We supply a big pool-equipment brand that puts its own badge on what we make, and they want a suction-side pool cleaner from us: the kind that hangs on the filter pump's hose and wanders about the pool by itself, with no electricity in the water. Plan on 30,000 a year. They reopen the price every autumn, so I want to start at 18 dollars factory cost, boxed, without the hose, and not depend on anything exotic that we can't squeeze later.

It has to run on a small pump: 1.2 litres a second, with suction of up to 0.3 bar below pool pressure. The hose is the usual 12 m one with a 1.5 inch cuff, 38.1 mm bore, pushed on by hand. Pools go down to 3 m. It should clean the floor and climb the walls, get itself off steps and out of corners, and take in sand, leaves and small stones up to 5 mm. Typical use is five hours, three times a week, for a 26-week season. The body should last five seasons of sun and chlorine.

Something in it will wear, and that's fine if it lasts a season and the owner can change it at the poolside without tools. The brand's service desk wants to post a spare, not take cleaners back. People will haul it out by the hose, so allow for a 60 N pull. For the carton and the shelf, keep it within 650 mm long, 500 wide and 450 high, and under 2 kg dry so that anyone can lift it.

# The design

## What the pump gives us

The only power is moving water: 0.0012 m³/s × 30,000 Pa = 36 W at most. The 12 m hose holds about 14 kg of water (12 m × 1,140 mm²), moving at 1 m/s. Stopping that column briefly gives a jolt toward the hose, with no wheels or gears.

| Drive | At 1.2 L/s and 0.3 bar | Verdict |
|---|---|---|
| Turbine, gears and feet | power enough, but shafts, bearings and a large reduction run in gritty water | too many pieces for 18 dollars |
| Hard flap on a pin | 0.3 bar on a 347 mm² passage is a 10 N blow, several times a second, on one pin | pin wears, stems jam it |
| Soft tube that claps shut | one moulding, no pivot | chosen; it is the wear part |

Fast water lowers the pressure in the tube below that of the chamber round it, and the walls close. The chamber then feels the hose's suction through the gap between an inner and an outer tube, and the walls open again.

## How far the tube leans

| Lean from the floor | Consequence | Verdict |
|---|---|---|
| 90° | spigot tip at 46 + 426 = 472 mm | over 450, and it jolts upward |
| 20° | the 53 mm mouth, cut level, is 53 / sin 20° = 155 mm long | longer than the 126 mm foot flange |
| 43° | mouth 78 mm long, height 387 mm | chosen |

## The beating tube

The diaphragm is silicone of 60 Shore A with a 1.9 mm wall. Its passage narrows from 30 mm round to a waist of 13 × 34 mm, or 347 mm². At 1.2 L/s water passes the waist at 3.46 m/s and the inlet at 1.70 m/s, so the waist sees ½ × 1,000 × (3.46² − 1.70²) ≈ 4.5 kPa less. I estimate that it shuts at 0.8 L/s, and at 0.95 L/s with a wall 0.1 mm thicker and rubber of 65 Shore A. Both need testing.

When it is shut, 0.3 bar on the 53 mm mouth pushes 66 N onto the chamber's 3.5 mm shoulder. The inlet rim is therefore 8 mm thick. An acetal ring clamps the other end on the inner tube.

At about four beats a second, 390 hours is 5.6 million beats. That is why the diaphragm must come out without tools. The owner unscrews one nut, pushes the inner tube down, and draws tube and diaphragm out through the foot. The tube's axis meets the floor 49 mm behind the foot's centre, right on the sole, so the sole has an arch there, 48 mm wide at the floor.

## Holding to floor and wall

A soft disc, 378 mm across and 2.5 mm thick, turns loosely round the foot pad. Under water I estimate the cleaner's weight at 2.4 N. At a friction of 0.5, a wall needs 4.8 N of hold, or 43 Pa over the disc's 0.11 m². That is little, so the disc is left to leak, and the leak sweeps dirt inward. The hold left with its 28 holes open must be worked out against this weight, the hose's drag and the body's overhang. Fourteen grooves, about 8 mm wide and 6 mm high at the rim, lead the dirt in. Elsewhere the rim opens 4 mm at most, 1 mm too low for a 5 mm stone. In a groove, 2.5 mm of sheet and 5.4 mm of rib, less a 1.8 mm wall, leave 6.1 mm. Six slots in the sole are 6 mm high for the 5 mm stones, and the rear arch is 7.8 mm.

Fifty-six fins bring the diameter to 438 mm, inside the 500 mm limit.

The 2 kg limit rules out a heavy keel. The shell floods, so 3 m of depth puts no pressure on it. A foam float with about half a newton of lift sits high over the foot, and a small zinc weight sits low in front.

## Getting off steps and out of corners

A fixed bumper would rub and stall, so a free ring of 300 mm rolls along the wall. The body reaches about 110 mm from the tube's axis; the ring reaches 150 mm. Its hub has a stiff bearing 22 mm long. A lengthwise push at the rim jams the hub once friction exceeds 22 / (2 × 150) = 0.07, so if wet PP on acetal rubs more than that, which must be measured, knocks can't lever it off its snap.

## Hose end

The spigot tapers from 38.8 to 37.6 mm. A 38.1 mm cuff slides on and wedges over the last 23 mm. The spigot's flange is captive in the nut between two HDPE washers. A 60 N pull over the 159 mm² of overlap is 0.4 MPa. Suction of 0.3 bar over the 42 mm flange gives at most 42 N on a washer; at a friction of 0.15 and 20 mm radius that is 0.13 N m for the hose to overcome.

The pull runs through nut and outer tube. A rib in the shell, just above the tube's socket, takes it to the body, and the weld to the chamber takes the foot's share.

## Materials and processes

At 30,000 a year everything of our own is moulded or cast. Most cored faces have 0.6° of draft.

| Pieces | Material | Process and what it asks |
|---|---|---|
| Two shells, foot cover, neck ring, neck collar, swivel | ASA, for the sun | injection moulding; shells 2.3 mm thick, split on the mid-plane |
| Chamber, outer and inner tube | ABS, which solvent-welds | injection moulding on long cores, so bores taper |
| Disc, foot pad | TPU, for stretch and wear | injection moulding; the pad's lip strips off its core |
| Diaphragm | silicone | liquid rubber moulding; no seam on the folds |
| Nut, retaining ring | acetal | injection moulding |
| Deflector ring | PP | injection moulding, slit snap fingers |
| Thrust washers | HDPE | injection moulding |
| Weight | zinc, epoxy coated | die casting, cored through to avoid a thick lump |
| Float | closed-cell foam | moulding |

The price decides the nut's thread. A deep thread needs an unscrewing core. A round one, 0.95 mm deep, stretches the nut by 0.95 / 22.25 = 4.3% and strips off, which warm acetal can take.

Bought parts are two 3.5 × 13 stainless screws and a 46 × 1.5 EPDM O-ring. There are no cables, and the only hose is the pool's own.

## Assembly and service

1. Push the retaining ring onto the diaphragm's neck and the inner tube into it.
2. Weld the outer tube to the chamber, draw the diaphragm and tube in through the mouth, and push on the foot pad.
3. Lay this into one shell with float and weight. Close the other shell on six dowels and three snaps.
4. Slide on the neck ring, then drive the two screws.
5. Add collar, O-ring, washers and swivel, and screw on the nut. Its last turns snap small beads past the washers, so they stay with it when the owner undoes it.
6. Clip on the cover, stretch the disc over the pad and press on the deflector ring.

## Check against the brief

| Target | Verdict |
|---|---|
| 650 × 500 × 450 mm | met: 570 × 438 × 387 |
| Under 2 kg | met on an estimate of 1.7 kg |
| Runs at 1.2 L/s | to be tested; estimated to shut at 0.8 to 0.95 |
| 38.1 mm cuff | met in size: 37.6 mm at the tip, 38.8 mm at the root; push and grip are to be tested |
| 3 m deep | shell floods; the foam's lift at depth is to be tested |
| Sand and leaves | to be tested |
| 5 mm stones | met by the openings: 6.1 mm in the rim's grooves, 6 mm in the sole, 13 mm at the waist. Between grooves, a stone gets in only if the soft rim lifts; picking stones up is to be tested. Before the disc is released for tooling, the hold on walls must be tested with the leak of these grooves and the stiffness of their tall ribs |
| Walls, steps, corners | to be tested |
| Wear part lasts a season | to be tested |
| Change without tools | met by the layout, with one hand-tight nut; the hand forces are to be tested. The spare to post is the diaphragm, 153 mm long and 54 mm across |
| 60 N pull | to be tested on the whole assembly |
| Five seasons | to be tested, above all acetal in chlorine, where the nut and retaining ring may need another plastic; PP, acetal and TPU need UV-stabilised grades |
| 18 dollars | not costed; served by the one-piece drive, stripped thread, snap joints and ordinary materials. Pieces, labour and box must be priced before tooling |
| The brand's badge | no place for it is in the model yet; its size must be asked of the brand |

Weak spots still open:
- Two windows in the pad take in water above the disc, so part of the suction doesn't hold it down; they must shrink if the hold falls short.
- The cleaner is an estimated 0.09 N m nose heavy and relies on the floating hose, trimmed by its weight; that trim must be worked out with the hose.
- The swivel has 0.7 mm of end play, because six mouldings set it, and its running gaps leak a little; how much must be measured.

design.py (build123d, millimetres) builds the pieces and their assembly, and ends with product, the parts list, where each made piece names the folder of its shop programs. Its other words: bodies: what moves as one, the first standing still; joins: how the copies of a body hold; joints: a tree, each at 0 in the pose drawn; holds_by: the pair that keeps a setting, or hand, or load; order: each copy with the way it comes from, and how far; show: about six seconds of the product at work; limbs: a latch, tab or flap that bends as part of its piece; yearly: how many are made in a year; spec: the ratings, loads, sizes and flows of such a product; lead: screwed in along its way. Part 1 of 2:

FILE: design.py
"""Suction-side pool cleaner with a diaphragm drive and a finned disc."""
import functools
import math

from build123d import *


# Frames. u runs up the tube from where it crosses the foot's axis, v square to it toward the handle, w out to the side.
LEAN, TUBE_Z = 43, 46
COS, SIN = math.cos(math.radians(LEAN)), math.sin(math.radians(LEAN))
TUBE = Location((0, 0, TUBE_Z), (0, 90 - LEAN, 0))  # round pieces: z is u
SIDE = Plane((0, 0, TUBE_Z), x_dir=(COS, 0, SIN), z_dir=(0, -1, 0)).location  # shell, float and weight: x, y, z are u, v, w
UPRIGHT, COAXIAL = SIDE.inverse(), SIDE.inverse() * TUBE  # the floor's and the tube's frame, seen from the shell
DRAFT, CORE_DRAFT, SHUT_OFF = 1.5, 0.6, 3.5
SLOPE, CORE_SLOPE, SHUT_SLOPE = (math.tan(math.radians(angle)) for angle in (DRAFT, CORE_DRAFT, SHUT_OFF))
PLAY = 0.3  # between mouldings that run or slide on each other

# Shell: character lines as (u, v) or (u, v, w)
WALL = 2.3
TAIL_U, NECK_U = -40, 297
BACK = [(-40, 70), (-17, 79), (16, 88), (55, 94), (105, 96), (155, 92), (205, 81), (250, 64), (280, 46), (300, 31)]
CREASE = [(-40, 43, 11), (-24, 46, 18), (5, 65, 21), (40, 78, 20), (85, 85, 18), (130, 87, 17), (170, 84, 17), (211, 73, 18), (247, 55, 22), (272, 35, 26), (300, 6, 31)]
VALLEY = [(-40, 41, 11.5), (-22, 42, 19), (5, 44, 22), (50, 42, 19), (100, 35, 14), (160, 32, 12), (220, 31, 13), (250, 29, 18), (275, 21, 26), (300, 2, 31.5)]
SHOULDER = [(-40, 38, 12), (-22, 37, 24), (6, 28, 36.5), (45, 13, 40), (80, 3, 39.5), (127, -2, 37.5), (200, -2, 35), (260, -2, 33.5), (300, -2, 32)]
BILGE = [(-40, 12, 16), (-20, -8, 29), (5, -34, 35), (30, -54, 32), (60, -54, 28), (100, -47, 23), (160, -42, 19), (230, -39, 19), (270, -35, 24), (300, -31, 30)]
KEEL = [(-40, 9), (-20, -11), (5, -37), (30, -58), (60, -57), (100, -53), (160, -50), (230, -46), (270, -39), (300, -32)]
TAIL = [(-67, 93), (-51, 55)]  # the tail's facet, (x, z)
GRIP = [(105, 35, 0.7), (101, 44, 1), (108, 52, 1.6), (123, 60, 1.8), (148, 67, 2), (176, 68, 2), (206, 61, 2), (223, 52, 1.8), (231, 44, 1.4), (229, 35, 1), (220, 31.5, 1), (200, 31, 1), (165, 31.5, 1), (135, 32, 0.9), (116, 32, 0.8)]  # handle opening: u, v, flare
GRIP_FLARE, GRIP_EDGE = 0.009, 5
WING = [(20, -135, 25, 0.8), (70, -126, 27.5, 0.95), (120, -116, 25.5, 1.15), (168, -108, 22, 1.3), (210, -98, 20, 1.35), (252, -86, 18, 1.35), (310, -60, 13, 1.2)]  # u, v of the edge, w at the root, hollowness
WING_ROOT, WING_EDGE, FEATHER_STEP = -25, 2.2, 1.8
FEATHERS = [  # x, and z of the lower and the upper edge
    [(165, 171, 188), (195, 169, 213), (220, 173, 228), (240, 184, 223), (252, 192, 215), (265, 205, 211)],
    [(135, 143, 160), (165, 138, 177), (204, 138, 175), (229, 153, 184), (243, 166, 192), (256, 186, 201), (263, 201, 206)],
    [(105, 117, 131), (135, 110, 148), (180, 106, 143), (206, 115, 145), (218, 124, 149), (232, 137, 153), (244, 154, 157)],
    [(72, 86, 100), (105, 78, 120), (150, 75, 112), (183, 85, 111), (205, 99, 115), (220, 115, 118)],
    [(35, 34, 76), (60, 37, 89), (85, 42, 89), (120, 49, 81), (150, 58, 80), (175, 68, 84), (187, 74, 84), (197, 79, 82)],
]
WING_ROOM = [(40, 36, 72), (62, 40, 94), (85, 45, 115), (120, 52, 148), (150, 62, 176), (172, 79, 196), (200, 116, 217), (224, 154, 225), (244, 176, 216), (256, 197, 207)]
SCOOP = [(-4, 24), (30, 13), (63, 1), (61, -8), (46, -16), (29, -13), (12, -3), (-4, 13)]  # at the skin
SCOOP_THROAT = [(6, 20), (32, 11), (61, 0), (59, -6), (49, -7), (35, -1), (20, 7), (6, 15)]
SCOOP_W, THROAT_W = 38, 27
VENTS = [[(208, -5), (227, -5), (222, -12)], [(228, -12), (239, -5), (245, -5), (234, -15)], [(241, -16), (256, -4), (262, -5), (246, -19)]]
LIP_R, LIP_U = 28.5, 306  # the shell's end, tucked under the neck ring

# Foot cover and the shell's toe
DOME_R, DOME_Z, DOME_SPHERE, SKIRT_Z, DOME_EDGE, LAND_Z = 82, 51, 460, 32, 4, 49.4
SEAM = [(11, 33), (21, 56), (40, 76)]  # x, y
LAND_GAP = 0.2  # between the cover and the shell's lower edge, and at the seam
SLOT_HALF, SLOT_BACK = 30, 43.5  # the cover's slot for the chamber
CLIP_Y, CLIP_T, CLIP_TOP, CLIP_ROOT, CLIP_TIP, CLIP_BARB = 41, 1.8, 43, -48, 46, 1.3  # side clips
CLIP_RAMP = 55  # degrees from the slide: the clips can't be reached, so a pull lets them go
CATCH_X = 38.5  # ribs in the toe that the clips hook behind
REAR_CATCH_W, REAR_CATCH = 8, [(-47.2, 48), (-47.2, 48.4), (-45.4, 50.2), (-45, 50.2), (-43.6, 48.8), (-43.6, 48)]  # x, z; it clicks in behind the tail, ramped both ways

# Inside the shell
RIB, FENCE_W = 1.1, 4
SCREWS = [(135, 79), (166, -47)]  # one in the handle, one beside the weight
SCREW_D, SCREW_L, HEAD_D, HEAD_H = 3.5, 13, 6.6, 2.9
SCREW_SEAT, PILOT_D, PILOT_DEPTH, BOSS_D, SCREW_CLEAR_D, HEAD_ROOM_D = 2.6, 2.8, 11.2, 6.8, 3.9, 7.6
DOWELS = [(2, 66, 17), (176, 80, 14), (256, 45, 19), (244, -40, 9), (200, -58, 6), (120, -72, 9)]  # u, v, depth of the socket
DOWEL_D, DOWEL_L, DOWEL_PLAY, DOWEL_POST_D, DOWEL_BOSS_D = 3, 4, 0.15, 3.8, 6
DATUM_DOWEL, SOCKET_SLOT = DOWELS[1], 0.8  # the other sockets are slotted toward it, for shrinkage
SNAPS = [(-10, 62, -90), (38, 84, -90), (58, -43, 180)]  # u, v, heading of the barb: they hold the seam shut at tail, back and toe
HOOK_W, HOOK_L, HOOK_BARB, HOOK_LEDGE, HOOK_PLAY = 9, 6.5, 0.8, 2.5, 0.1
STAPLE_W, STAPLE_GAP = 14, 0.2
TOE_HOOK_ROOT = 12  # the wall falls away in front of the toe's hook, so its root fills the barb's shadow from this height up
LAP_IN, LAP_T, LAP_H, LAP_PLAY = 1.25, 1, 1.7, 0.15  # the near half's tongue laps into the far half along tail, back and handle opening
SADDLES = [78, 143, 165, 277]  # u of the ribs that cradle chamber and outer tube
# Float high behind, weight low in front: flooded, the cleaner weighs about 2.4 N and is 0.09 N m nose heavy over the sole's edge, which the floating hose lifts; the hose's weight trims it.
FLOAT = [(50, 42), (88, 40), (96, 57), (120, 70), (120, 86), (58, 85), (50, 80)]
FLOAT_W, FLOAT_RIBS = 12, [(62, 40.5, 86), (84, 39.5, 86.5)]  # u, and v from and to
WEIGHT = [(68, -33), (68, -50), (84, -62), (114, -58), (152, -46), (152, -33)]
WEIGHT_W, WEIGHT_WALL = 12, 4.2
WEIGHT_CORES, WEIGHT_CORE, WEIGHT_PITCH = 7, 6.5, 11.3  # they go right through, and are wide enough for the powder
CRADLE_W, CRADLE_CRUSH = 3, 0.03  # with its coat the weight crushes the cradle's edges by 0.15 all round, and has no play
CRADLE_RIBS = [(93, -68, -27.5), (127, -61, -27.5)]  # across the tube: u, and v from and to
CRADLE_ENDS = [(-37, 62, 72), (-39, 148, 158)]  # along it: v, and u from and to

# Disc
SECTORS, DISC_TURN = 7, 27
DISC_R, DISC_T, DISC_HOLE_R = 189, 2.5, 55.4
DISC_RISE, DISC_CROWN_R, DISC_FLAT_R = 10.5, 68, 148  # the sheet arches up to the foot pad
RAMP_R, RAMP_END_R, RAMP_DEPTH = 63.5, 70, 3.5  # under the disc, round the pad's lip
FIN_EDGE = [(189, 0), (203, 5), (213, 15), (219, 29)]  # the fins' leading edge, (r, z)
SINGLE_FIN = [(151, 1), (158, 7), (180, 11), (200, 18), (211, 26), (216, 31)]  # upper edges
COMB_FIN = [(163, 1), (168, 6), (184, 11), (200, 18), (210, 26), (215, 30)]
FIN_T, COMB_FINS, COMB_PITCH, COMB_FAN = 3.4, 7, 10.5, 2
RIB_ANGLE = 11.6  # each side of a single fin
DISC_RIB = [(80, 5, 0.5), (88, 7.5, 5), (100, 7.5, 7), (125, 5.8, 6), (155, 4.6, 5.5), (190, 4.6, 5.4)]  # r, half width, height
GROOVE_FROM, GROOVE_WALL = 85, 1.8  # the grooves under the ribs are open at the rim, 8 wide and 6 high, for 5 mm stones
RIDGE_R, RIDGE_L, RIDGE_HALF, RIDGE_D = 156, 27, 13, 6  # the U-shaped ridge
LIFT_L, LIFT_R, LIFT_H = 76, 12, 4  # the rim turns up beside each single fin
BIG_HOLE_D, BIG_HOLE_R, INNER_HOLE_R = 12, 100, 78
SMALL_HOLE_D, SMALL_HOLE_R, SMALL_HOLE_Y = 6, 167, 15.5

# Foot pad and the chamber's flange
PAD_BORE, PAD_NECK, PAD_R, PAD_LIP_R = 52.3, 55, 57, 62
PAD_LIP_Z, GROOVE_Z, GROOVE_TOP, PAD_TOP = 8, 10.3, 14, 37
SOLE_BORE, SOLE_R, SOLE_T = 46, 57.5, 3
TREAD_R, TREAD_W, TREAD_DEPTH = 53.5, 2.2, 3.5  # a groove round the sole
FLANGE_AF, FLANGE_Z, FLANGE_T = 126, 31.5, 3  # an octagon
CHANNEL_Z, CHANNEL_WALL, CHANNEL_LIP = 29, 2.4, 3
LEAD_IN, LEAD_IN_H = 1.6, 1.2  # on the flange and on the lip: together they are wider than the lip, so the wet pad pushes on straight
POST_X, POST_L, POST_T, POST_Y = -6, 22, 2.6, 65.5
WINDOW_Y, WINDOW_Z = (5, 44), (17, 25)
SOLE_SLOTS, SOLE_SLOT_W, SOLE_SLOT_H = (22.5, 67.5, 112.5), 12, 6
REAR_SLOT_W, REAR_SLOT_H = 44, 7.8  # diaphragm and inner tube come out under this arch, tipped 4 degrees, with pad and disc in place

# Chamber
MOUTH_R, SEAT_U, CHAMBER_BORE, CHAMBER_WALL, CHAMBER_U = 26.5, 20, 23, 2.3, 160
COLLAR_R, PLATE_T, PORT_R, PORT_W, PORT_ARC, PORTS = 17.1, 2.5, 19.9, 2.6, 62, 4
KEY_W, KEY_U = 2.6, 86  # two keys in the first saddles stop it turning

# Diaphragm and inner tube
INNER_R, INNER_BORE, INNER_FROM, INNER_TO = 14.5, 13.1, 140, 391
BLEED_D, BLEED_U = 8, 330  # the chamber feels the suction through these two holes, and round the tube's upper end
GRIP_BEADS, TUBE_BEAD_U, TUBE_BEAD_H = (376, 381, 386), 143, 0.35
INLET_T, BELL_R, SEAL_LIP = 8, 18, 0.7  # the inlet's thick rim stays on its seat, and sealed, under a full vacuum
RUBBER = 1.9  # in silicone of 60 Shore A, the waist shuts at about 0.8 L/s; 0.1 thicker and at 65 Shore A, at 0.95 L/s
THROAT = [(28, 14.9, 15), (48, 12.6, 15.4), (70, 7.9, 16.6), (90, 6.5, 17), (107, 7.7, 16.4), (126, 11.9, 14.2), (139, 13.2, 13.3)]  # u, half height and half width of the passage
STIFFENERS, STIFFENER_U, STIFFENER_PITCH, STIFFENER_T = 5, 100, 4.4, 1.8
RETAINER_U, RETAINER_L, RETAINER_R, BEAD_R, CATCH_BEAD_R = 147, 5, 19, 18.2, 17.5
RETAINER_BORE = 16.9  # it squeezes the neck by 4%, and by 18% while the tube's barb passes

# Outer tube and neck
CUP_U, CUP_TOP, OUTER_R, OUTER_WALL, OUTER_TO, LEDGE_R = 144, 164, 23.5, 2, 371, 24.2
# The nut's thread is coarse, round and moulded in both pieces; hand tight, and locked by the O-ring's grip
THREAD_D, THREAD_PITCH, THREAD_FROM, THREAD_TURNS, THREAD_PLAY = 46, 4, 326.5, 2.5, 0.2
THREAD_DEPTH, THREAD_ROUND, THREAD_FLANK = 0.95, 1.1, 35  # shallow enough for the nut to strip off its core
STEM_R, STEM_BORE = 21.05, 19.2
NECK_RING_R, NECK_RING_U = 32, 308
GATE_ROOM = 0.8  # under the neck ring, for the stubs of the shells' gates
FLANGE_R, FLANGE_U, SLEEVE_R, SLEEVE_U = 29, 313, 25.7, 319  # white collar: the nut clamps it on the outer tube's ledge
CORD = 1.5  # O-ring 46 x 1.5

# Top fitting and swivel
NUT_R, FLUTE_R, FLUTE_U, FLUTES, FLUTE_W = 26.2, 27.2, 325, 12, 8
SHOULDER_R, SHOULDER_U, SHOULDER_T = 28.5, 341, 2.5
JOURNAL_R, JOURNAL_U, CROWN_R, CROWN_U = 24.8, 379.5, 21.9, 386
WASHER_R, WASHER_T, SWIVEL_FLANGE_T, SWIVEL_SKIRT_U = 21.7, 1, 3, 360
GATE_FLAT = 0.6  # on the washer's edge, for the stub of its gate
KEEPER = 0.35  # a bead under each washer keeps them and the swivel in the fitting when it is unscrewed
END_PLAY = 0.7  # of the swivel: six mouldings set it, and suction takes it up
SPIGOT_D, SPIGOT_TIP_D = 38.8, 37.6  # the standard taper for the cuff of a 1.5 inch pool hose, bore 38.1, which wedges on the last 23 mm
SPIGOT_U, SPIGOT_BORE = 426, 16.7

# Deflector ring
RING_R, RIM_W, RIM_T, RIM_U, RING_WALL = 150, 11, 7, 335, 2.5
HUB_R, HUB_U, FINGER_R, FINGER_U, FINGERS, SLIT, BARB = 30.5, 364, 27.4, 382.5, 12, 1.2, 0.7
BEAD_RAMP = 35  # degrees from the axis: a firm push of some 100 N takes the ring off
RIM_WALL = 3.6  # round the groove under the rim
GUIDES, GUIDE_T, HUB_PLAY = 12, 1.6, 0.25  # ribs in the hub run on the journal and stand on the shoulder: a load on the rim locks it there, and can't lever it off
SPOKES, SPOKE_TURN, SPOKE_T = 3, 247, 3
WEB_T, WEB_Y = 2.2, 4  # two webs under each spoke
CROSS_RIBS, CROSS_RIB_T = (64, 92), 1.8  # r of the ribs between the webs
SPOKE_TOP = [(29, 363.8), (88, 357), (141, 340)]  # r, u
SPOKE_PLAN = [(20, 22), (45, 13), (78, 8.5), (112, 7.5), (131, 9), (143, 17)]  # r, half width
WEB_EDGE = [(29, 349), (78, 346.5), (140.5, 336.5)]  # r, u

# Sizes that follow
MOUTH_OUT = MOUTH_R + CHAMBER_WALL
WASHER_U = OUTER_TO + WASHER_T + SWIVEL_FLANGE_T  # the upper thrust washer
ROOF_U = WASHER_U + WASHER_T + END_PLAY
GLAND_R, GLAND_U = THREAD_D / 2 + 0.8 * CORD, SLEEVE_U + 1.5 * CORD  # the O-ring is squeezed by a fifth
NUT_BORE = THREAD_D / 2 + THREAD_PLAY
THREAD_ROOT_R = NUT_BORE - THREAD_DEPTH - THREAD_PLAY
THREAD_TO = THREAD_FROM + (THREAD_TURNS + 0.5) * THREAD_PITCH
SPIGOT_R = SPIGOT_D / 2 + CORE_SLOPE * (CROWN_U - WASHER_U)  # at the swivel's flange
WAIST_U = THROAT[3][0]
PLATE_U = CHAMBER_U - PLATE_T
LIP_BORE = CROWN_R + PLAY  # the tips of the deflector's fingers
CREST_U = FINGER_U + (PLAY + BARB) / math.tan(math.radians(BEAD_RAMP))  # of the bead that they snap over


def along(line, u):
    """The values of a table of rows (u, ...) at u, on a fair curve through them."""
    def rate(k):
        if k in (0, len(line) - 1):
            a, b = line[max(k - 1, 0)], line[max(k, 1)]
            inner = rate(1 if k == 0 else k - 1)
            return [2 * (q - p) / (b[0] - a[0]) - m for p, q, m in zip(a, b, inner)]
        a, b, c = line[k - 1:k + 2]
        h, g = b[0] - a[0], c[0] - b[0]
        return [((q - p) / h * g + (r - q) / g * h) / (h + g) for p, q, r in zip(a, b, c)]

    k = min(max(sum(row[0] <= u for row in line) - 1, 0), len(line) - 2)
    h = line[k + 1][0] - line[k][0]
    t = (u - line[k][0]) / h
    return [(1 + 2 * t) * (1 - t) ** 2 * a + t * (1 - t) ** 2 * h * p + t * t * (3 - 2 * t) * b + t * t * (t - 1) * h * q for a, b, p, q in zip(line[k], line[k + 1], rate(k), rate(k + 1))][1:]


def steps(first, last, count):
    return [first + (last - first) * k / count for k in range(count + 1)]


def bow(start, corner, end, full=0.58):
    """A curve from start to end that leans into the corner."""
    start, corner, end = Vector(start), Vector(corner), Vector(end)
    return Edge.make_bezier(start, start + (corner - start) * full, end + (corner - end) * full, end)


def uv(x, z):
    """A place in the side view, in the tube's directions."""
    return x * COS + (z - TUBE_Z) * SIN, (z - TUBE_Z) * COS - x * SIN


def on_tube(u, v=0):
    return [u * COS - v * SIN, 0, TUBE_Z + u * SIN + v * COS]


def polygon(points):
    return Face(Wire.make_polygon([Vector(p) for p in points]))


def turned(profile):
    """A solid of revolution about z through the points (r, z)."""
    return Solid.revolve(polygon([(r, 0, z) for r, z in profile]), 360, Axis.Z)


def corners(section, *places):
    """The corners of a sketch that lie nearest to the places."""
    return [section.vertices().sort_by_distance(place)[0] for place in places]


def grown(outline, by):
    """A closed outline moved outward; by is one distance, or one for each point."""
    points = [Vector(p[0], p[1]) for p in outline]
    turn = math.copysign(1, sum(a.cross(b).Z for a, b in zip(points, points[1:] + points[:1])))
    moved = []
    for k, p in enumerate(points):
        a, b = (p - points[k - 1]).normalized(), (points[(k + 1) % len(points)] - p).normalized()
        out = Vector(a.Y + b.Y, -a.X - b.X) * (turn / (1 + a.dot(b)))
        moved.append(tuple(p + out * (by[k] if isinstance(by, list) else by))[:2])
    return moved


def drafted(outline, z0, z1, slope):
    """A prism on the outline at z0 that widens by slope toward z1."""
    return Solid.make_loft([Wire.make_polygon([(x, y, z) for x, y in grown(outline, slope * abs(z - z0))]) for z in (z0, z1)], ruled=True)


def peg(x, y, d, z0, z1, slope):
    """A round peg of diameter d at z0 that widens by slope toward z1."""
    return Pos(x, y) * turned([(0, z0), (d / 2, z0), (d / 2 + slope * abs(z1 - z0), z1), (0, z1)])


def hull_section(u, wall):
    """Back, cheek, belly and flank at u; with a wall, the room inside."""
    def inset(line, column):
        return wall * math.hypot(1, along(line, u + 0.5)[column] - along(line, u - 0.5)[column])

    side, base = inset(SHOULDER, 1), -1 - wall / 4
    back = Vector(u, along(BACK, u)[0] - inset(BACK, 0), base)
    crease = Vector(u, *along(CREASE, u)) - (0, 0.45 * wall, inset(CREASE, 1))
    valley = Vector(u, *along(VALLEY, u)) - (0, 0.45 * wall, inset(VALLEY, 1) * 1.05)
    shoulder = Vector(u, *along(SHOULDER, u)) - (0, 0, side)
    bilge = Vector(u, *along(BILGE, u)) + (0, 0.8 * wall, -0.9 * side)
    keel = Vector(u, along(KEEL, u)[0] + wall, base)
    belly = Vector(u, shoulder.Y + 0.56 * (valley.Y - shoulder.Y), shoulder.Z - 0.06 * (shoulder.Z - valley.Z))
    blend = valley + (belly - valley) * 0.35
    crown = Vector(u, back.Y - 2 * SLOPE * crease.Z * 0.75, crease.Z * 0.75)
    return Wire([bow(back, crown, crease), bow(crease, valley, blend, 0.8), bow(blend, belly, shoulder), bow(shoulder, bilge, keel), Edge.make_line(keel, back)])


def hull(wall=0):
    return Solid.make_loft([hull_section(u, wall) for u in steps(TAIL_U, NECK_U + 3, 34)])


def wing_width(u, v):
    edge, root, hollow = along(WING, min(max(u, WING[0][0]), WING[-1][0]))
    if v > WING_ROOT:  # it levels off inside the hull
        return root + (root - WING_EDGE) * hollow / (WING_ROOT - edge) * 8 * math.tanh((v - WING_ROOT) / 8)
    return WING_EDGE + (root - WING_EDGE) * max((v - edge) / (WING_ROOT - edge), 0) ** hollow


def feather(rows, base, wall=0, keel=4):
    """A blade of the wing, proud at its upper edge; with a wall, the room inside the wing."""
    sections = []
    for x in steps(rows[0][0], rows[-1][0], 22):
        low, high = along(rows, x)

        def point(z):
            step = -wall if wall else FEATHER_STEP * ((z - low) / (high - low) - 0.5)
            return Vector(*uv(x, z), max(wing_width(*uv(x, z)) + step, 0.8))

        side = [point(z) for z in steps(high - min(4, 0.35 * (high - low)), low + min(keel, 0.35 * (high - low)), 6)]
        top, bottom = Vector(*uv(x, high), base), Vector(*uv(x, low), base)
        over, under = point(high - 3 * SLOPE * (side[0].Z - base)), point(low + 3 * SLOPE * (side[-1].Z - base))
        sections.append(Wire([bow(top, over, side[0], 0.7), Edge.make_spline(side, parameters=list(range(7))), bow(side[-1], under, bottom, 0.7), Edge.make_line(bottom, top)]))
    return Solid.make_loft(sections)


def loop(outline, w, spacing):
    """A closed fair curve through the outline at height w, paced like the outline spacing."""
    runs = [0]
    for a, b in zip(spacing, spacing[1:] + spacing[:1]):
        runs.append(runs[-1] + math.dist(a[:2], b[:2]) ** 0.7)
    return Wire([Edge.make_spline([Vector(u, v, w) for u, v in outline], periodic=True, parameters=runs)])


def grip_opening(wall=0):
    return Solid.make_loft([loop(grown(GRIP, [2 * SLOPE * w + f * GRIP_FLARE * max(w, 0) ** 2 + wall * math.hypot(1, 2 * f * GRIP_FLARE * max(w, 0)) for _, _, f in GRIP]), w, GRIP) for w in steps(-5, 35, 8)])


def scoop(wall=0):
    """A funnel under the shoulder, through which the shell floods."""
    rings = []
    for w in (THROAT_W - 6, SCOOP_W + 4):
        t = (w - THROAT_W) / (SCOOP_W - THROAT_W)
        p = [Vector(u, v, w) for u, v in grown([(a + (c - a) * t, b + (d - b) * t) for (a, b), (c, d) in zip(SCOOP_THROAT, SCOOP)], wall)]
        rings.append(Wire([Edge.make_spline(p[:3], parameters=[0, 1, 2]), Edge.make_spline(p[2:], parameters=[0, 0.6, 1.6, 2.6, 3.6, 4.6]), Edge.make_line(p[-1], p[0])]))
    return Solid.make_loft(rings, ruled=True)


def dome(wall=0, bottom=SKIRT_Z):
    """The round foot, upright; with a wall, the room under it."""
    r = DOME_R - wall
    with BuildSketch(Plane.XZ) as section:
        Polygon((0, bottom), (r + SLOPE * (SKIRT_Z - bottom), bottom), (r - SLOPE * (DOME_Z + 1 - SKIRT_Z), DOME_Z + 1), (0, DOME_Z + 1), align=None)
        with Locations((0, DOME_Z - DOME_SPHERE)):
            Circle(DOME_SPHERE - wall, mode=Mode.INTERSECT)
        fillet(section.vertices().sort_by_distance((r, DOME_Z))[0], DOME_EDGE - wall)
    return Solid.revolve(section.sketch.face(), 360, Axis.Z)


def ahead_of_seam(gap):
    """All that lies on the toe's side of the seam across the foot, upright."""
    a, b, c = [Vector(x + gap, y) for x, y in SEAM]
    a2, b2, c2 = [Vector(p.X, -p.Y) for p in (a, b, c)]
    rim = Wire([Edge.make_three_point_arc(c2, b2, a2), *Wire.make_polygon([a2, (a.X - 3, 0), a], close=False).edges(), Edge.make_three_point_arc(a, b, c), *Wire.make_polygon([c, (100, c.Y), (100, -c.Y), c2], close=False).edges()])
    return Solid.extrude(Face(rim), (0, 0, 2 * DOME_Z))


def behind(point, normal):
    """A block that lies beyond the plane through the point, on its normal's side."""
    return Plane(point, z_dir=normal) * Solid.make_box(900, 900, 200, Plane((-450, -450, 0)))


def tail_cut(wall=0):
    a, b = (Vector(*uv(x, z)) for x, z in TAIL)
    out = Vector(b.Y - a.Y, a.X - b.X).normalized()
    return behind(a - out * wall, out + Vector(0, 0, 2 * SLOPE))


def neck_cut(u):
    return behind((u, 0, 0), (1, 0, CORE_SLOPE))


@functools.cache
def shell_skin():
    """The outside of a shell half, solid, reaching a little past the parting plane."""
    with BuildPart() as skin:
        add(hull())
        add([tail_cut(), neck_cut(NECK_U)], mode=Mode.SUBTRACT)
        add(grip_opening(), mode=Mode.SUBTRACT)
        fillet(skin.edges(Select.NEW).filter_by_position(Axis.Z, 5, 45), GRIP_EDGE)
        for k, rows in enumerate(FEATHERS):
            add(feather(rows, -0.4 - 0.1 * k, keel=9 if rows is FEATHERS[-1] else 4))
        add(UPRIGHT * behind((0, 0, SKIRT_Z + 6), (0, 0, -1)), mode=Mode.SUBTRACT)
        add(UPRIGHT * (dome() & ahead_of_seam(0)))  # toe
        add(COAXIAL * peg(0, 0, 2 * LIP_R, NECK_U - 2, LIP_U + 1, 0) - neck_cut(LIP_U))
        add(scoop(), mode=Mode.SUBTRACT)
        add([drafted(vent, 17, 40, SLOPE) for vent in VENTS], mode=Mode.SUBTRACT)
        split(bisect_by=Plane.XY.offset(-0.25))
    return skin.part


def chamber_r(u):
    return CHAMBER_BORE + CHAMBER_WALL - CORE_SLOPE * (u - SEAT_U)


def oblong(x0, x1, y0, y1):
    return [(x0, y0), (x1, y0), (x1, y1), (x0, y1)]


def rib(u, v0, v1, w):
    """A rib across the tube at u, from height w up to the wall."""
    return drafted(oblong(u - RIB / 2, u + RIB / 2, v0, v1), w, 45, CORE_SLOPE)


def saddle(u):
    r = (chamber_r(u - 1) if u < CUP_U else OUTER_R) + 0.1
    seat = rib(u, -r - 3, r + 8, 0.5) - COAXIAL * peg(0, 0, 2 * r, u - 5, u + 5, 0)
    return seat - drafted(oblong(u - 5, u + 5, 0.4 - KEY_W / 2, KEY_W / 2 - 0.4), MOUTH_OUT, 0, SLOPE) if u < KEY_U else seat


def pocket(outline, half, ribs):
    """A wall round the outline, and ribs that bear on the side of what lies in it."""
    wall = drafted(grown(outline, PLAY + RIB), FENCE_W, 45, CORE_SLOPE) - drafted(grown(outline, PLAY), FENCE_W - 1, 46, -CORE_SLOPE)
    return [wall, *(rib(u, v0, v1, half + 0.1) for u, v0, v1 in ribs)]


def cradle():
    """Ribs notched to the weight, which take its knocks edge on."""
    notch = drafted(grown(WEIGHT, -CRADLE_CRUSH), 0, WEIGHT_W - CRADLE_CRUSH, -SLOPE)
    ribs = [rib(u, v0, v1, CRADLE_W) for u, v0, v1 in CRADLE_RIBS] + [drafted(oblong(u0, u1, v - RIB / 2, v + RIB / 2), CRADLE_W, 45, CORE_SLOPE) for v, u0, u1 in CRADLE_ENDS]
    return [plate - notch for plate in ribs]


def cover_room():
    """Where the foot cover slides in under the shell, upright."""
    z, bottom = LAND_Z + LAND_GAP, SKIRT_Z - 2
    section = polygon([(-DOME_R + 20, 3, z + 3 * CORE_SLOPE), (-DOME_R + 20, -42, z - 42 * CORE_SLOPE), (-DOME_R + 20, -42, bottom + 8), (-DOME_R + 20, 3, bottom + 4)])
    return Solid.extrude(section, (DOME_R - 20 + SEAM[0][0] + 0.6, 0, 0))


@functools.cache
def shell_room():
    """The hollow of a shell half, with the ribs and pockets that both halves have."""
    with BuildPart() as room:
        add(hull(WALL))
        add([tail_cut(WALL), neck_cut(NECK_U - WALL), grip_opening(WALL)], mode=Mode.SUBTRACT)
        add(feather(WING_ROOM, -1.3, WALL + 0.2, keel=8))
        add(UPRIGHT * behind((0, 0, SKIRT_Z + 4), (0, 0, -1)), mode=Mode.SUBTRACT)
        add(scoop(WALL), mode=Mode.SUBTRACT)
        add(COAXIAL * turned([(0, -20), (MOUTH_OUT + 0.9, -20), (MOUTH_OUT + 0.7, SADDLES[0] - 6), (0, SADDLES[0] - 6)]))
        add(COAXIAL * peg(0, 0, 2 * (LIP_R - WALL), NECK_U - 5, LIP_U + 5, 0) - behind((LIP_U + 3, 0, 0), (1, 0, 3 * SLOPE)))
        add(UPRIGHT * (dome(WALL, SKIRT_Z - 3) - behind((0, 0, SKIRT_Z - 2.5), (0, -2 * SLOPE / 3, -1))))
        add(UPRIGHT * cover_room())
        catch = Plane.XZ * drafted(oblong(CATCH_X - RIB / 2, CATCH_X + RIB / 2, PAD_TOP + 1, DOME_Z), CLIP_Y + CLIP_T + LAND_GAP, DOME_R, CORE_SLOPE)
        add(UPRIGHT * catch, mode=Mode.SUBTRACT)
        split(bisect_by=Plane.XY.offset(-0.7))
        add([saddle(u) for u in SADDLES], mode=Mode.SUBTRACT)
        add(pocket(FLOAT, FLOAT_W, FLOAT_RIBS) + cradle(), mode=Mode.SUBTRACT)
    return room.part


def dowels():
    return [Pos(u, v) * turned([(0, -DOWEL_L), (DOWEL_D / 2 - 0.5, -DOWEL_L), (DOWEL_D / 2 - 0.05, 0.6 - DOWEL_L), (DOWEL_D / 2, 0), (DOWEL_D / 2, 1), (0, 1)]) for u, v, _ in DOWELS]


def dowel_socket(u, v, depth):
    """With a lead-in; round at the datum, elsewhere a short slot."""
    widths = [(DOWEL_D + 1.8, -0.6), (DOWEL_D + DOWEL_PLAY, 0.5), (DOWEL_D, depth)]
    if (u, v, depth) == DATUM_DOWEL:
        return Pos(u, v) * turned([(0, -0.6), *[(d / 2, w) for d, w in widths], (0, depth)])
    heading = math.degrees(math.atan2(v - DATUM_DOWEL[1], u - DATUM_DOWEL[0]))
    return Location((u, v), heading) * Solid.make_loft([Wire.make_ellipse((d + SOCKET_SLOT) / 2, d / 2, Plane.XY.offset(w)) for d, w in widths], ruled=True)


def at_snaps(shape):
    return [Location((u, v), heading) * shape for u, v, heading in SNAPS]


def hook(top):
    """An arm from height top out past the parting plane, with its barb toward x."""
    ledge, crest = -HOOK_LEDGE - HOOK_PLAY, STAPLE_GAP + HOOK_BARB
    barb = polygon([(x, 1 - HOOK_W / 2, w) for x, w in [(-RIB / 2, ledge), (crest, ledge), (crest, ledge - 0.7), (-RIB / 2, 0.2 - HOOK_L)]])
    return drafted(oblong(-RIB, 0, -HOOK_W / 2, HOOK_W / 2), -HOOK_L, top, CORE_SLOPE) + Solid.extrude(barb, (0, HOOK_W - 2, 0))


def staple_window():
    return Solid.make_box(3 * RIB, HOOK_W, HOOK_L - HOOK_LEDGE, Plane((-RIB / 2, -HOOK_W / 2, HOOK_LEDGE)))


def staple():
    """The plate of the far half whose window takes the barb."""
    return drafted(oblong(STAPLE_GAP, STAPLE_GAP + RIB, -STAPLE_W / 2, STAPLE_W / 2), -1, 45, CORE_SLOPE) - staple_window()


def lap(outer, inner, w0, w1, longer=0):
    """Strips along tail, back and handle opening, from outer to inner under the skin; they narrow toward w1 for a lead-in."""
    def strip(line, w, lead):
        sides = [[Vector(*p, w) + n * depth for p, n in line] for depth in (outer + lead, inner)]
        return Wire([*(Edge.make_spline(side) for side in sides), *(Edge.make_line(sides[0][k], sides[1][k]) for k in (0, -1))])

    def inward(a, b):
        return Vector(b[1] - a[1], a[0] - b[0]).normalized()

    def back(u):
        return u, along(BACK, u)[0]

    tip, root = (Vector(*uv(x, z)) for x, z in TAIL)
    way = (root - tip).normalized()
    tail = [(tuple(p)[:2], inward(tuple(root), tuple(tip))) for p in (tip + way * (5 - longer), root + way * longer)]
    ridge_line = [(back(u), inward(back(u - 0.5), back(u + 0.5))) for u in steps(tip.X + 5 - longer, NECK_U - 7 + longer, 30)]
    strips = [Solid.make_loft([strip(line, w0, 0), strip(line, w1, LAP_PLAY)], ruled=True) for line in (tail, ridge_line)]
    eye = Solid.make_loft([loop(grown(GRIP, inner), w, GRIP) for w in (w0, w1)], ruled=True)
    over = (w1 - w0) / 4
    return [*strips, eye - Solid.make_loft([loop(grown(GRIP, outer + lead), w, GRIP) for w, lead in ((w0 - over, -LAP_PLAY / 4), (w1 + over, 1.25 * LAP_PLAY))], ruled=True)]


def seam_pins():
    """All that stands out past the near half's parting plane."""
    return dowels() + at_snaps(hook(0)) + lap(LAP_IN, LAP_IN + LAP_T, 0, -LAP_H)


@functools.cache
def near_shell_bodies():
    """Outside and hollow of the near half, which takes the screws' threads and carries the hooks."""
    with BuildPart() as room:
        add(shell_room())
        add([peg(u, v, BOSS_D, -1, 30, CORE_SLOPE) for u, v in SCREWS] + [peg(u, v, DOWEL_POST_D, -1, 30, CORE_SLOPE) for u, v, _ in DOWELS], mode=Mode.SUBTRACT)
        add(at_snaps(hook(45)), mode=Mode.SUBTRACT)
        add(at_snaps(drafted(oblong(-RIB / 2, STAPLE_GAP + HOOK_BARB, 0.8 - HOOK_W / 2, HOOK_W / 2 - 0.8), TOE_HOOK_ROOT, 45, CORE_SLOPE))[-1], mode=Mode.SUBTRACT)
        add([peg(u, v, PILOT_D, -0.6, PILOT_DEPTH, -CORE_SLOPE) for u, v in SCREWS])
    return shell_skin(), room.part


@functools.cache
def far_shell_bodies():
    """Outside and hollow of the far half before it is mirrored, with the screws' wells, the dowels' sockets, the staples and the rebate."""
    with BuildPart() as skin:
        add(shell_skin())
        add([peg(u, v, HEAD_ROOM_D, SCREW_SEAT, 30, CORE_SLOPE) for u, v in SCREWS], mode=Mode.SUBTRACT)
    with BuildPart() as room:
        add(shell_room())
        add([peg(u, v, HEAD_ROOM_D + 3, -1, 30, CORE_SLOPE) for u, v in SCREWS] + [peg(u, v, DOWEL_BOSS_D, -1, 30, CORE_SLOPE) for u, v, _ in DOWELS], mode=Mode.SUBTRACT)
        add([peg(u, v, SCREW_CLEAR_D, -0.6, SCREW_SEAT + 0.5, -CORE_SLOPE) for u, v in SCREWS])
        add([dowel_socket(*dowel) for dowel in DOWELS])
        add(at_snaps(staple()), mode=Mode.SUBTRACT)
        add(lap(LAP_IN - LAP_PLAY - 0.05, WALL + 0.7, -0.6, LAP_H + PLAY, 2 * PLAY))
    return skin.part, room.part


def make_near_shell():
    skin, room = near_shell_bodies()
    with BuildPart() as shell:
        add(skin)
        add(room, mode=Mode.SUBTRACT)
        split(bisect_by=Plane.XY)
        add(seam_pins())
    return shell.part


def make_far_shell():
    skin, room = far_shell_bodies()
    with BuildPart() as shell:
        add(skin)
        add(room, mode=Mode.SUBTRACT)
        split(bisect_by=Plane.XY)
        mirror(about=Plane.XY, mode=Mode.REPLACE)
    return shell.part


def make_float():
    with BuildPart() as block:
        with BuildSketch() as outline:
            Polygon(*FLOAT, align=None)
            fillet(outline.vertices(), 4)
        extrude(amount=FLOAT_W, taper=DRAFT)
        fillet(block.edges().group_by(Axis.Z)[-1], 3)
        mirror(about=Plane.XY)
    return block.part


def make_weight():
    with BuildPart() as weight:
        with BuildSketch() as outline:
            Polygon(*WEIGHT, align=None)
            fillet(outline.vertices(), 3)
        extrude(amount=WEIGHT_W, taper=DRAFT)
        with BuildSketch(Plane.XY.offset(WEIGHT_W)) as cores:
            inside, first = polygon(grown(WEIGHT, -WEIGHT_WALL)), (WEIGHT[0][0] + WEIGHT[-1][0] - WEIGHT_PITCH * (WEIGHT_CORES - 1)) / 2
            for k in range(WEIGHT_CORES):
                left, right = ((inside & Axis((first + k * WEIGHT_PITCH + side * WEIGHT_CORE / 2, 0, 0), (0, 1, 0))).vertices().sort_by(Axis.Y) for side in (-1, 1))
                add(polygon([left[-1], left[0], right[0], right[-1]]))
            fillet(cores.vertices(), 1.2)
        extrude(amount=-WEIGHT_W, taper=2, mode=Mode.SUBTRACT)
        fillet(weight.edges().group_by(Axis.Z)[-1], 1)
        mirror(about=Plane.XY)
    return weight.part


def sheet_z(r):
    """The underside of the disc."""
    t = min(max((r - DISC_CROWN_R) / (DISC_FLAT_R - DISC_CROWN_R), 0), 1)
    return DISC_RISE * (1 - t * t * (3 - 2 * t))


def sheet_edges(rise, first):
    crown, flat, third = Vector(DISC_CROWN_R, 0, DISC_RISE + rise), Vector(DISC_FLAT_R, 0, rise), Vector((DISC_FLAT_R - DISC_CROWN_R) / 3, 0, 0)
    return [Edge.make_line((first, 0, crown.Z), crown), Edge.make_bezier(crown, crown + third, flat - third, flat)]


def lines(*points):
    return list(Wire.make_polygon([(r, 0, z) for r, z in points], close=False).edges())


def curve(points):
    return Edge.make_spline([Vector(r, 0, z) for r, z in points])


def fin(upper):
    """A blade on the x axis; its leading edge comes from the disc's underside."""
    (r, z), tip = upper[-1], FIN_EDGE[-1]
    nose = Edge.make_three_point_arc((r, 0, z), ((r + tip[0]) / 2 + 0.8, 0, (z + tip[1]) / 2 + 1), (tip[0] + 0.4, 0, tip[1] - 1))
    side = Face(Wire([curve(upper), nose, *lines((tip[0] + 0.4, tip[1] - 1), (tip[0] + 2, -1), (upper[0][0], -1), upper[0])]))
    half = FIN_T / 2
    taper = polygon([(0, -half, -2), (0, half, -2), (0, half - 40 * CORE_SLOPE, 38), (0, 40 * CORE_SLOPE - half, 38)])
    return Solid.extrude(side.moved(Location((0, -FIN_T, 0))), (0, 2 * FIN_T, 0)) & Solid.extrude(taper, (2 * DISC_R, 0, 0))


def disc_rib(wall=0):
    """A tapering radial rib; with a wall, the groove under it that leads water and dirt in from the rim."""
    sections = []
    for r in steps(GROOVE_FROM if wall else DISC_RIB[0][0], DISC_RIB[-1][0] + wall / 2, 14):
        half, high = along(DISC_RIB, r)
        half, top, foot = half + 0.8 - 0.7 * wall, sheet_z(r) + DISC_T + high - wall, sheet_z(r) + 1 - wall
        left, right = Vector(r, half, foot), Vector(r, -half, foot)
        crest = foot + (top - foot) * 4 / 3
        sections.append(Wire([Edge.make_bezier(left, (r, 0.7 * half, crest), (r, -0.7 * half, crest), right), Edge.make_line(right, left)]))
    return Solid.make_loft(sections)


def ridge():
    sections = []
    for a in steps(-math.pi / 2, math.pi / 2, 12):
        r, y, size = RIDGE_R - RIDGE_L * math.cos(a), RIDGE_HALF * math.sin(a), RIDGE_D / 2 * (0.3 + 0.7 * math.cos(a))
        place = Plane((r, y, sheet_z(r) + DISC_T - 0.3), x_dir=(0, 0, -1), z_dir=(RIDGE_L * math.sin(a), RIDGE_HALF * math.cos(a), 0))
        sections.append(Wire.make_circle(size, place))
    return Solid.make_loft(sections)


def rim_lift(wall=0):
    """A spindle that lies along the rim."""
    half, r = LIFT_L / 2 + 8, LIFT_R - wall
    side = Face(Wire([Edge.make_three_point_arc((0, -half, -0.5), (0, 0, -r), (0, half, -0.5)), *Wire.make_polygon([(0, half, -0.5), (0, half, 0), (0, -half, 0), (0, -half, -0.5)], close=False).edges()]))
    return Pos(DISC_R + 1, 0, DISC_T + LIFT_H - LIFT_R) * Solid.revolve(side, 360, Axis.Y)


def relief_hole(r, y, d):
    """Of diameter d in the middle of the sheet."""
    middle = sheet_z(r) + DISC_T / 2
    return Location((r, y), 90) * peg(0, 0, d + 2 * SHUT_SLOPE * (middle + 1), -1, middle + DISC_T / 2 + 2, -SHUT_SLOPE)


def round_disc(shape, turn=0):
    return [Rot(0, 0, turn + k * 360 / SECTORS) * shape for k in range(SECTORS)]


@functools.cache
def disc_top():
    """The disc with all that stands on it, solid down to below the floor."""
    with BuildPart() as top:
        add(Solid.revolve(Face(Wire([*sheet_edges(DISC_T, 0), *lines((DISC_FLAT_R, DISC_T), (DISC_R, DISC_T), (DISC_R, -2), (0, -2), (0, DISC_RISE + DISC_T))])), 360, Axis.Z))
        add(round_disc(rim_lift() & Solid.make_cylinder(DISC_R, 20, Plane((0, 0, 1)))))
        spoke = disc_rib() & peg(0, 0, 2 * DISC_R - 0.2, 0, 30, -SLOPE)
        add(round_disc(spoke, RIB_ANGLE) + round_disc(spoke, -RIB_ANGLE))
        add(round_disc(ridge()))
        add(round_disc(fin(SINGLE_FIN)))
        blade, root = Pos(-COMB_FIN[0][0], 0) * fin(COMB_FIN), COMB_FIN[0][0]
        comb = [Location((math.sqrt(root ** 2 - (k * COMB_PITCH) ** 2), k * COMB_PITCH), k * COMB_FAN) * blade for k in steps((1 - COMB_FINS) / 2, (COMB_FINS - 1) / 2, COMB_FINS - 1)]
        add([copy for tooth in comb for copy in round_disc(tooth, 180 / SECTORS)])
    return top.part


@functools.cache
def disc_under():
    """All that lies under the disc, and its holes."""
    edge = [(r + 0.2, z) for r, z in FIN_EDGE]
    tip, high = edge[-1], DISC_RISE + DISC_T
    with BuildPart() as under:
        add(Solid.revolve(Face(Wire([*lines((0, -5), (0, high + 1), (DISC_HOLE_R, high + 1), (DISC_HOLE_R, DISC_RISE)), *sheet_edges(0, DISC_HOLE_R), *lines((DISC_FLAT_R, 0), edge[0]), curve(edge), *lines(tip, (tip[0] + 6, tip[1]), (tip[0] + 6, -5), (0, -5))])), 360, Axis.Z))
        add(turned([(RAMP_R, DISC_RISE + 0.5), (RAMP_R + 0.3, DISC_RISE - RAMP_DEPTH), (RAMP_R + 1.3, DISC_RISE - RAMP_DEPTH), (RAMP_END_R + 1, DISC_RISE + 0.5)]), mode=Mode.SUBTRACT)
        add(round_disc(rim_lift(DISC_T) & behind((0, 0, -3), (0, 0, 1))))
        groove = disc_rib(GROOVE_WALL) & peg(0, 0, 2 * DISC_R + 2.4, -3, 30, -2 * SHUT_SLOPE)
        add(round_disc(groove, RIB_ANGLE) + round_disc(groove, -RIB_ANGLE))
        add(round_disc(relief_hole(BIG_HOLE_R, 0, BIG_HOLE_D), 180 / SECTORS))
        add(round_disc(relief_hole(INNER_HOLE_R, 0, BIG_HOLE_D)))
        for y in (SMALL_HOLE_Y, -SMALL_HOLE_Y):
            add(round_disc(relief_hole(SMALL_HOLE_R, y, SMALL_HOLE_D)))
    return under.part


def make_disc():
    with BuildPart() as disc:
        add(disc_top())
        add(disc_under(), mode=Mode.SUBTRACT)
    return disc.part


def octagon(across, z):
    r = across / 2 / math.cos(math.pi / 8)
    return [(r * math.cos(math.pi * (k + 0.5) / 4), r * math.sin(math.pi * (k + 0.5) / 4), z) for k in range(8)]


def octagons(*rows):
    """A solid through octagons (across flats, z)."""
    return Solid.make_loft([Wire.make_polygon(octagon(*row)) for row in rows], ruled=True)


def pad_bore():
    """(r, z) from the sole's inner edge up to the chamber's flange."""
    return [(SOLE_BORE, SOLE_T), (PAD_BORE - 0.6, SOLE_SLOT_H - 0.5), (PAD_BORE, PAD_LIP_Z + 0.5), (PAD_BORE + 0.3, FLANGE_Z)]


def make_foot_pad():
    tread = [(TREAD_R - TREAD_W / 2, 0), (TREAD_R - TREAD_W / 3, TREAD_DEPTH), (TREAD_R + TREAD_W / 3, TREAD_DEPTH), (TREAD_R + TREAD_W / 2, 0)]
    lip, under = FLANGE_AF - 2 * CHANNEL_LIP, FLANGE_Z + FLANGE_T + 0.1
    with BuildPart() as pad:
        add(turned([(SOLE_BORE + 0.8, 0), *tread, (SOLE_R, 0), (SOLE_R + 1.2, PAD_LIP_Z - 3.5), (PAD_LIP_R, PAD_LIP_Z), (PAD_LIP_R, GROOVE_Z - 1), (PAD_LIP_R - 1, GROOVE_Z), (PAD_NECK, GROOVE_Z), (PAD_NECK, GROOVE_TOP), (PAD_R, GROOVE_TOP),
                    (PAD_R, GROOVE_TOP + 1.5), (PAD_NECK, WINDOW_Z[0] - 0.5), (PAD_NECK, FLANGE_Z), *pad_bore()[::-1]]))
        with BuildSketch(Plane.XY.offset(CHANNEL_Z)):  # the channel that snaps over the chamber's flange
            RegularPolygon(FLANGE_AF / 2 + 0.1 + CHANNEL_WALL, 8, major_radius=False, rotation=22.5)
            Circle(PAD_NECK - 1, mode=Mode.SUBTRACT)
        extrude(amount=PAD_TOP - CHANNEL_Z)
        add(octagons((FLANGE_AF + 0.2, FLANGE_Z), (FLANGE_AF + 0.2, under)), mode=Mode.SUBTRACT)
        add(octagons((lip + 1, under), (lip, under + 0.5), (lip, PAD_TOP - LEAD_IN_H), (lip + 2 * LEAD_IN, PAD_TOP)), mode=Mode.SUBTRACT)
        with BuildSketch(Plane.XZ.offset(POST_Y)):  # posts keep the disc down
            with Locations((POST_X, GROOVE_TOP)):
                Rectangle(POST_L, CHANNEL_Z + 1 - GROOVE_TOP, align=(Align.CENTER, Align.MIN))
        post = extrude(amount=-POST_T)
        with Locations((0, 1 - PAD_NECK, GROOVE_TOP)):
            web = Box(POST_T, POST_Y - PAD_NECK, CHANNEL_Z + 1 - GROOVE_TOP, align=(Align.CENTER, Align.MAX, Align.MIN))
        mirror([post, web], about=Plane.XZ)
        with BuildSketch(Plane.YZ):  # windows
            with Locations(*[(side * sum(WINDOW_Y) / 2, sum(WINDOW_Z) / 2) for side in (1, -1)]):
                RectangleRounded(WINDOW_Y[1] - WINDOW_Y[0], WINDOW_Z[1] - WINDOW_Z[0], 1)
        extrude(amount=PAD_R + 1, mode=Mode.SUBTRACT)
        for angle, width, height in [(side * a, SOLE_SLOT_W, SOLE_SLOT_H) for a in SOLE_SLOTS for side in (1, -1)] + [(180, REAR_SLOT_W, REAR_SLOT_H)]:
            with BuildSketch(Plane.YZ.rotated((0, 0, angle))):
                Trapezoid(width + 4, height, 70, align=(Align.CENTER, Align.MIN))
            extrude(amount=PAD_LIP_R + 1, mode=Mode.SUBTRACT)
    return pad.part


def clip_outline(side):
    """A side clip from above: a rib under the cover that runs on as a tongue with a barb."""
    outer, hook = CLIP_Y + CLIP_T, CATCH_X + RIB / 2 + LAND_GAP
    crest = hook + CLIP_BARB / math.tan(math.radians(CLIP_RAMP))
    return [(x, side * y) for x, y in [(CLIP_ROOT, CLIP_Y), (CLIP_TIP, CLIP_Y), (CLIP_TIP, outer - 0.5), (crest + 1, outer + CLIP_BARB), (crest, outer + CLIP_BARB), (hook, outer), (CLIP_ROOT, outer)]]


def make_foot_cover():
    with BuildPart() as cover:
        add(dome())
        add(turned([(0, LAND_Z), (DOME_R, LAND_Z - DOME_R * CORE_SLOPE), (DOME_R, DOME_Z + 1), (0, DOME_Z + 1)]), mode=Mode.SUBTRACT)
        add(dome(WALL, SKIRT_Z - 2), mode=Mode.SUBTRACT)
        add(ahead_of_seam(-LAND_GAP), mode=Mode.SUBTRACT)
        with BuildSketch(Plane.XY.offset(CLIP_TOP)):
            Ellipse(SLOT_BACK, SLOT_HALF)
            Rectangle(DOME_R, 2 * SLOT_HALF, align=(Align.MIN, Align.CENTER))
        extrude(amount=DOME_Z, mode=Mode.SUBTRACT)
        for side in (1, -1):
            clip = drafted(clip_outline(side), PAD_TOP, DOME_Z, CORE_SLOPE) & dome(WALL / 2)
            add(clip - (ahead_of_seam(-LAND_GAP) & behind((0, 0, CLIP_TOP), (0, 0, 1))))
        with BuildSketch(Plane.XZ):
            Polygon(*REAR_CATCH, align=None)
        extrude(amount=REAR_CATCH_W / 2, both=True)
    return cover.part


def make_neck_ring():
    with BuildPart() as ring:
        with BuildSketch(Plane.XZ) as section:
            low = NECK_U + LAND_GAP
            Polygon((LIP_R + 0.8, low), (NECK_RING_R, low), (NECK_RING_R - 0.8, NECK_RING_U), (LEDGE_R + PLAY, NECK_RING_U), (LEDGE_R + PLAY, LIP_U + GATE_ROOM), (LIP_R + 0.1, LIP_U + GATE_ROOM), (LIP_R + PLAY, low + 0.8), align=None)
            fillet(section.vertices().sort_by(Axis.X)[-2:], 1)
            fillet(corners(section, (LIP_R, LIP_U + GATE_ROOM)), 0.5)
        revolve(axis=Axis.Z)
    return ring.part

def make_neck_collar():
    with BuildPart() as collar:
        with BuildSketch(Plane.XZ) as section:
            low, bore = NECK_RING_U + LAND_GAP, THREAD_D / 2 + 0.15
            Polygon((bore + 0.15, low), (bore + 1.7, low), (bore + 1.9, low + 2), (FLANGE_R - 2.2, low + 2), (FLANGE_R - 2, low), (FLANGE_R, low), (FLANGE_R - 0.1, FLANGE_U - 1), (SLEEVE_R + 0.1, FLANGE_U), (SLEEVE_R, SLEEVE_U), (bore, SLEEVE_U), align=None)
            fillet(section.vertices().sort_by(Axis.X)[-2], 1)
            fillet(corners(section, (bore + 1.9, low + 2), (FLANGE_R - 2.2, low + 2), (SLEEVE_R, FLANGE_U)), 0.7)
        revolve(axis=Axis.Z)
    return collar.part


def thread_ridge(crest, way, u, turns):
    """A rounded right-hand ridge that starts on the x axis at u. way: 1 outside on the tube, -1 inside in the nut."""
    depth, flank = THREAD_DEPTH + 0.4, math.radians(THREAD_FLANK)
    low, half = THREAD_ROUND * (1 - math.sin(flank)), THREAD_ROUND * math.cos(flank)
    foot = half + (depth - low) * math.tan(flank)
    sides = [(crest - way * down, z) for down, z in ((low, half), (depth, foot), (depth, -foot), (low, -half))]
    section = Face(Wire([*lines(*sides), Edge.make_three_point_arc(*[(r, 0, z) for r, z in (sides[-1], (crest, 0), sides[0])])]))
    half_turn = Solid.sweep(section, Wire([Edge.make_helix(THREAD_PITCH, THREAD_PITCH / 2, crest)]), is_frenet=True)
    return [Location((0, 0, u + k * THREAD_PITCH / 2), 180 * k) * half_turn for k in range(round(2 * turns))]


def journal_r(u):
    return JOURNAL_R - CORE_SLOPE * (u - SHOULDER_U - SHOULDER_T)


def make_top_fitting():
    shoulder, crown, seat, keeper = SHOULDER_U + SHOULDER_T, SPIGOT_R + PLAY, WASHER_R + 0.15, WASHER_R - KEEPER
    beads = [(r, u - down) for u in (WASHER_U, OUTER_TO) for r, down in ((seat, 0.1), (keeper, 0.35), (keeper, 1), (seat, 2.2))]
    behind_ridge = math.sqrt((2 * THREAD_ROUND) ** 2 - (2 * THREAD_ROUND - THREAD_DEPTH + THREAD_PLAY) ** 2)  # the loaded flanks touch
    with BuildPart() as fitting:
        with BuildSketch(Plane.XZ):
            Polygon((GLAND_R + 0.4, SLEEVE_U), (NUT_R - 0.3, SLEEVE_U), (NUT_R, SHOULDER_U), (SHOULDER_R, SHOULDER_U), (SHOULDER_R - 0.1, shoulder), (JOURNAL_R, shoulder), (journal_r(JOURNAL_U), JOURNAL_U - 0.4), (JOURNAL_R - 0.8, JOURNAL_U),
                    (CROWN_R, JOURNAL_U), (CROWN_R, FINGER_U), (LIP_BORE + BARB, CREST_U), (LIP_BORE + BARB, CREST_U + 0.3), (CROWN_R - 0.3, CROWN_U), (crown - 0.1, CROWN_U), (crown, ROOF_U + 0.3), (crown + 0.3, ROOF_U),
                    (seat - 0.08, ROOF_U), *beads, (seat + 0.4, THREAD_TO + 3), (NUT_BORE - 0.1, THREAD_TO), (NUT_BORE + 0.12, GLAND_U),
                    (GLAND_R - 0.05, GLAND_U), (GLAND_R, SLEEVE_U + 0.4), align=None)
        revolve(axis=Axis.Z)
        add([Rot(0, 0, 180) * ridge for ridge in thread_ridge(NUT_BORE - THREAD_DEPTH, -1, THREAD_FROM + THREAD_PITCH / 2 - behind_ridge, THREAD_TURNS - 0.5)])
        band = turned([(NUT_R - 1, FLUTE_U - 2), (FLUTE_R - 0.3, FLUTE_U), (FLUTE_R, SHOULDER_U), (NUT_R - 1, SHOULDER_U)])
        grip = band & drafted([(0, -FLUTE_W / 2), (SHOULDER_R, -FLUTE_W / 2), (SHOULDER_R, FLUTE_W / 2), (0, FLUTE_W / 2)], FLUTE_U - 3, SHOULDER_U + 1, SLOPE)
        with PolarLocations(0, FLUTES):
            add(grip)
    return fitting.part


def make_swivel():
    low, skirt, flange = OUTER_TO + WASHER_T, STEM_BORE - PLAY, WASHER_R - KEEPER - PLAY
    with BuildPart() as swivel:
        with BuildSketch(Plane.XZ):
            Polygon((SPIGOT_BORE + 0.6, SWIVEL_SKIRT_U), (skirt - 0.4, SWIVEL_SKIRT_U), (skirt - 0.12, SWIVEL_SKIRT_U + 0.6), (skirt, low), (flange, low), (flange - 0.05, WASHER_U), (SPIGOT_R, WASHER_U),
                    (SPIGOT_D / 2, CROWN_U), (SPIGOT_TIP_D / 2, SPIGOT_U - 0.7), (SPIGOT_TIP_D / 2 - 0.7, SPIGOT_U), (SPIGOT_BORE, SPIGOT_U), align=None)
        revolve(axis=Axis.Z)
    return swivel.part


def spoke_arch(drop=0):
    return Edge.make_three_point_arc(*[(r, 0, u - drop) for r, u in SPOKE_TOP])


def hub_bore():
    """(r, u) from the fingers' tips down to the hub's skirt."""
    top, low, under = journal_r(JOURNAL_U) + HUB_PLAY, HUB_U - SPOKE_T, JOURNAL_U + 2 * PLAY
    return [(LIP_BORE, FINGER_U), (LIP_BORE + 0.02, FINGER_U - 1), (LIP_BORE + 1, under), (top - 0.5, under), (top, under - 0.5), (journal_r(low) + HUB_PLAY, low), (HUB_R - RING_WALL - 0.6, low)]
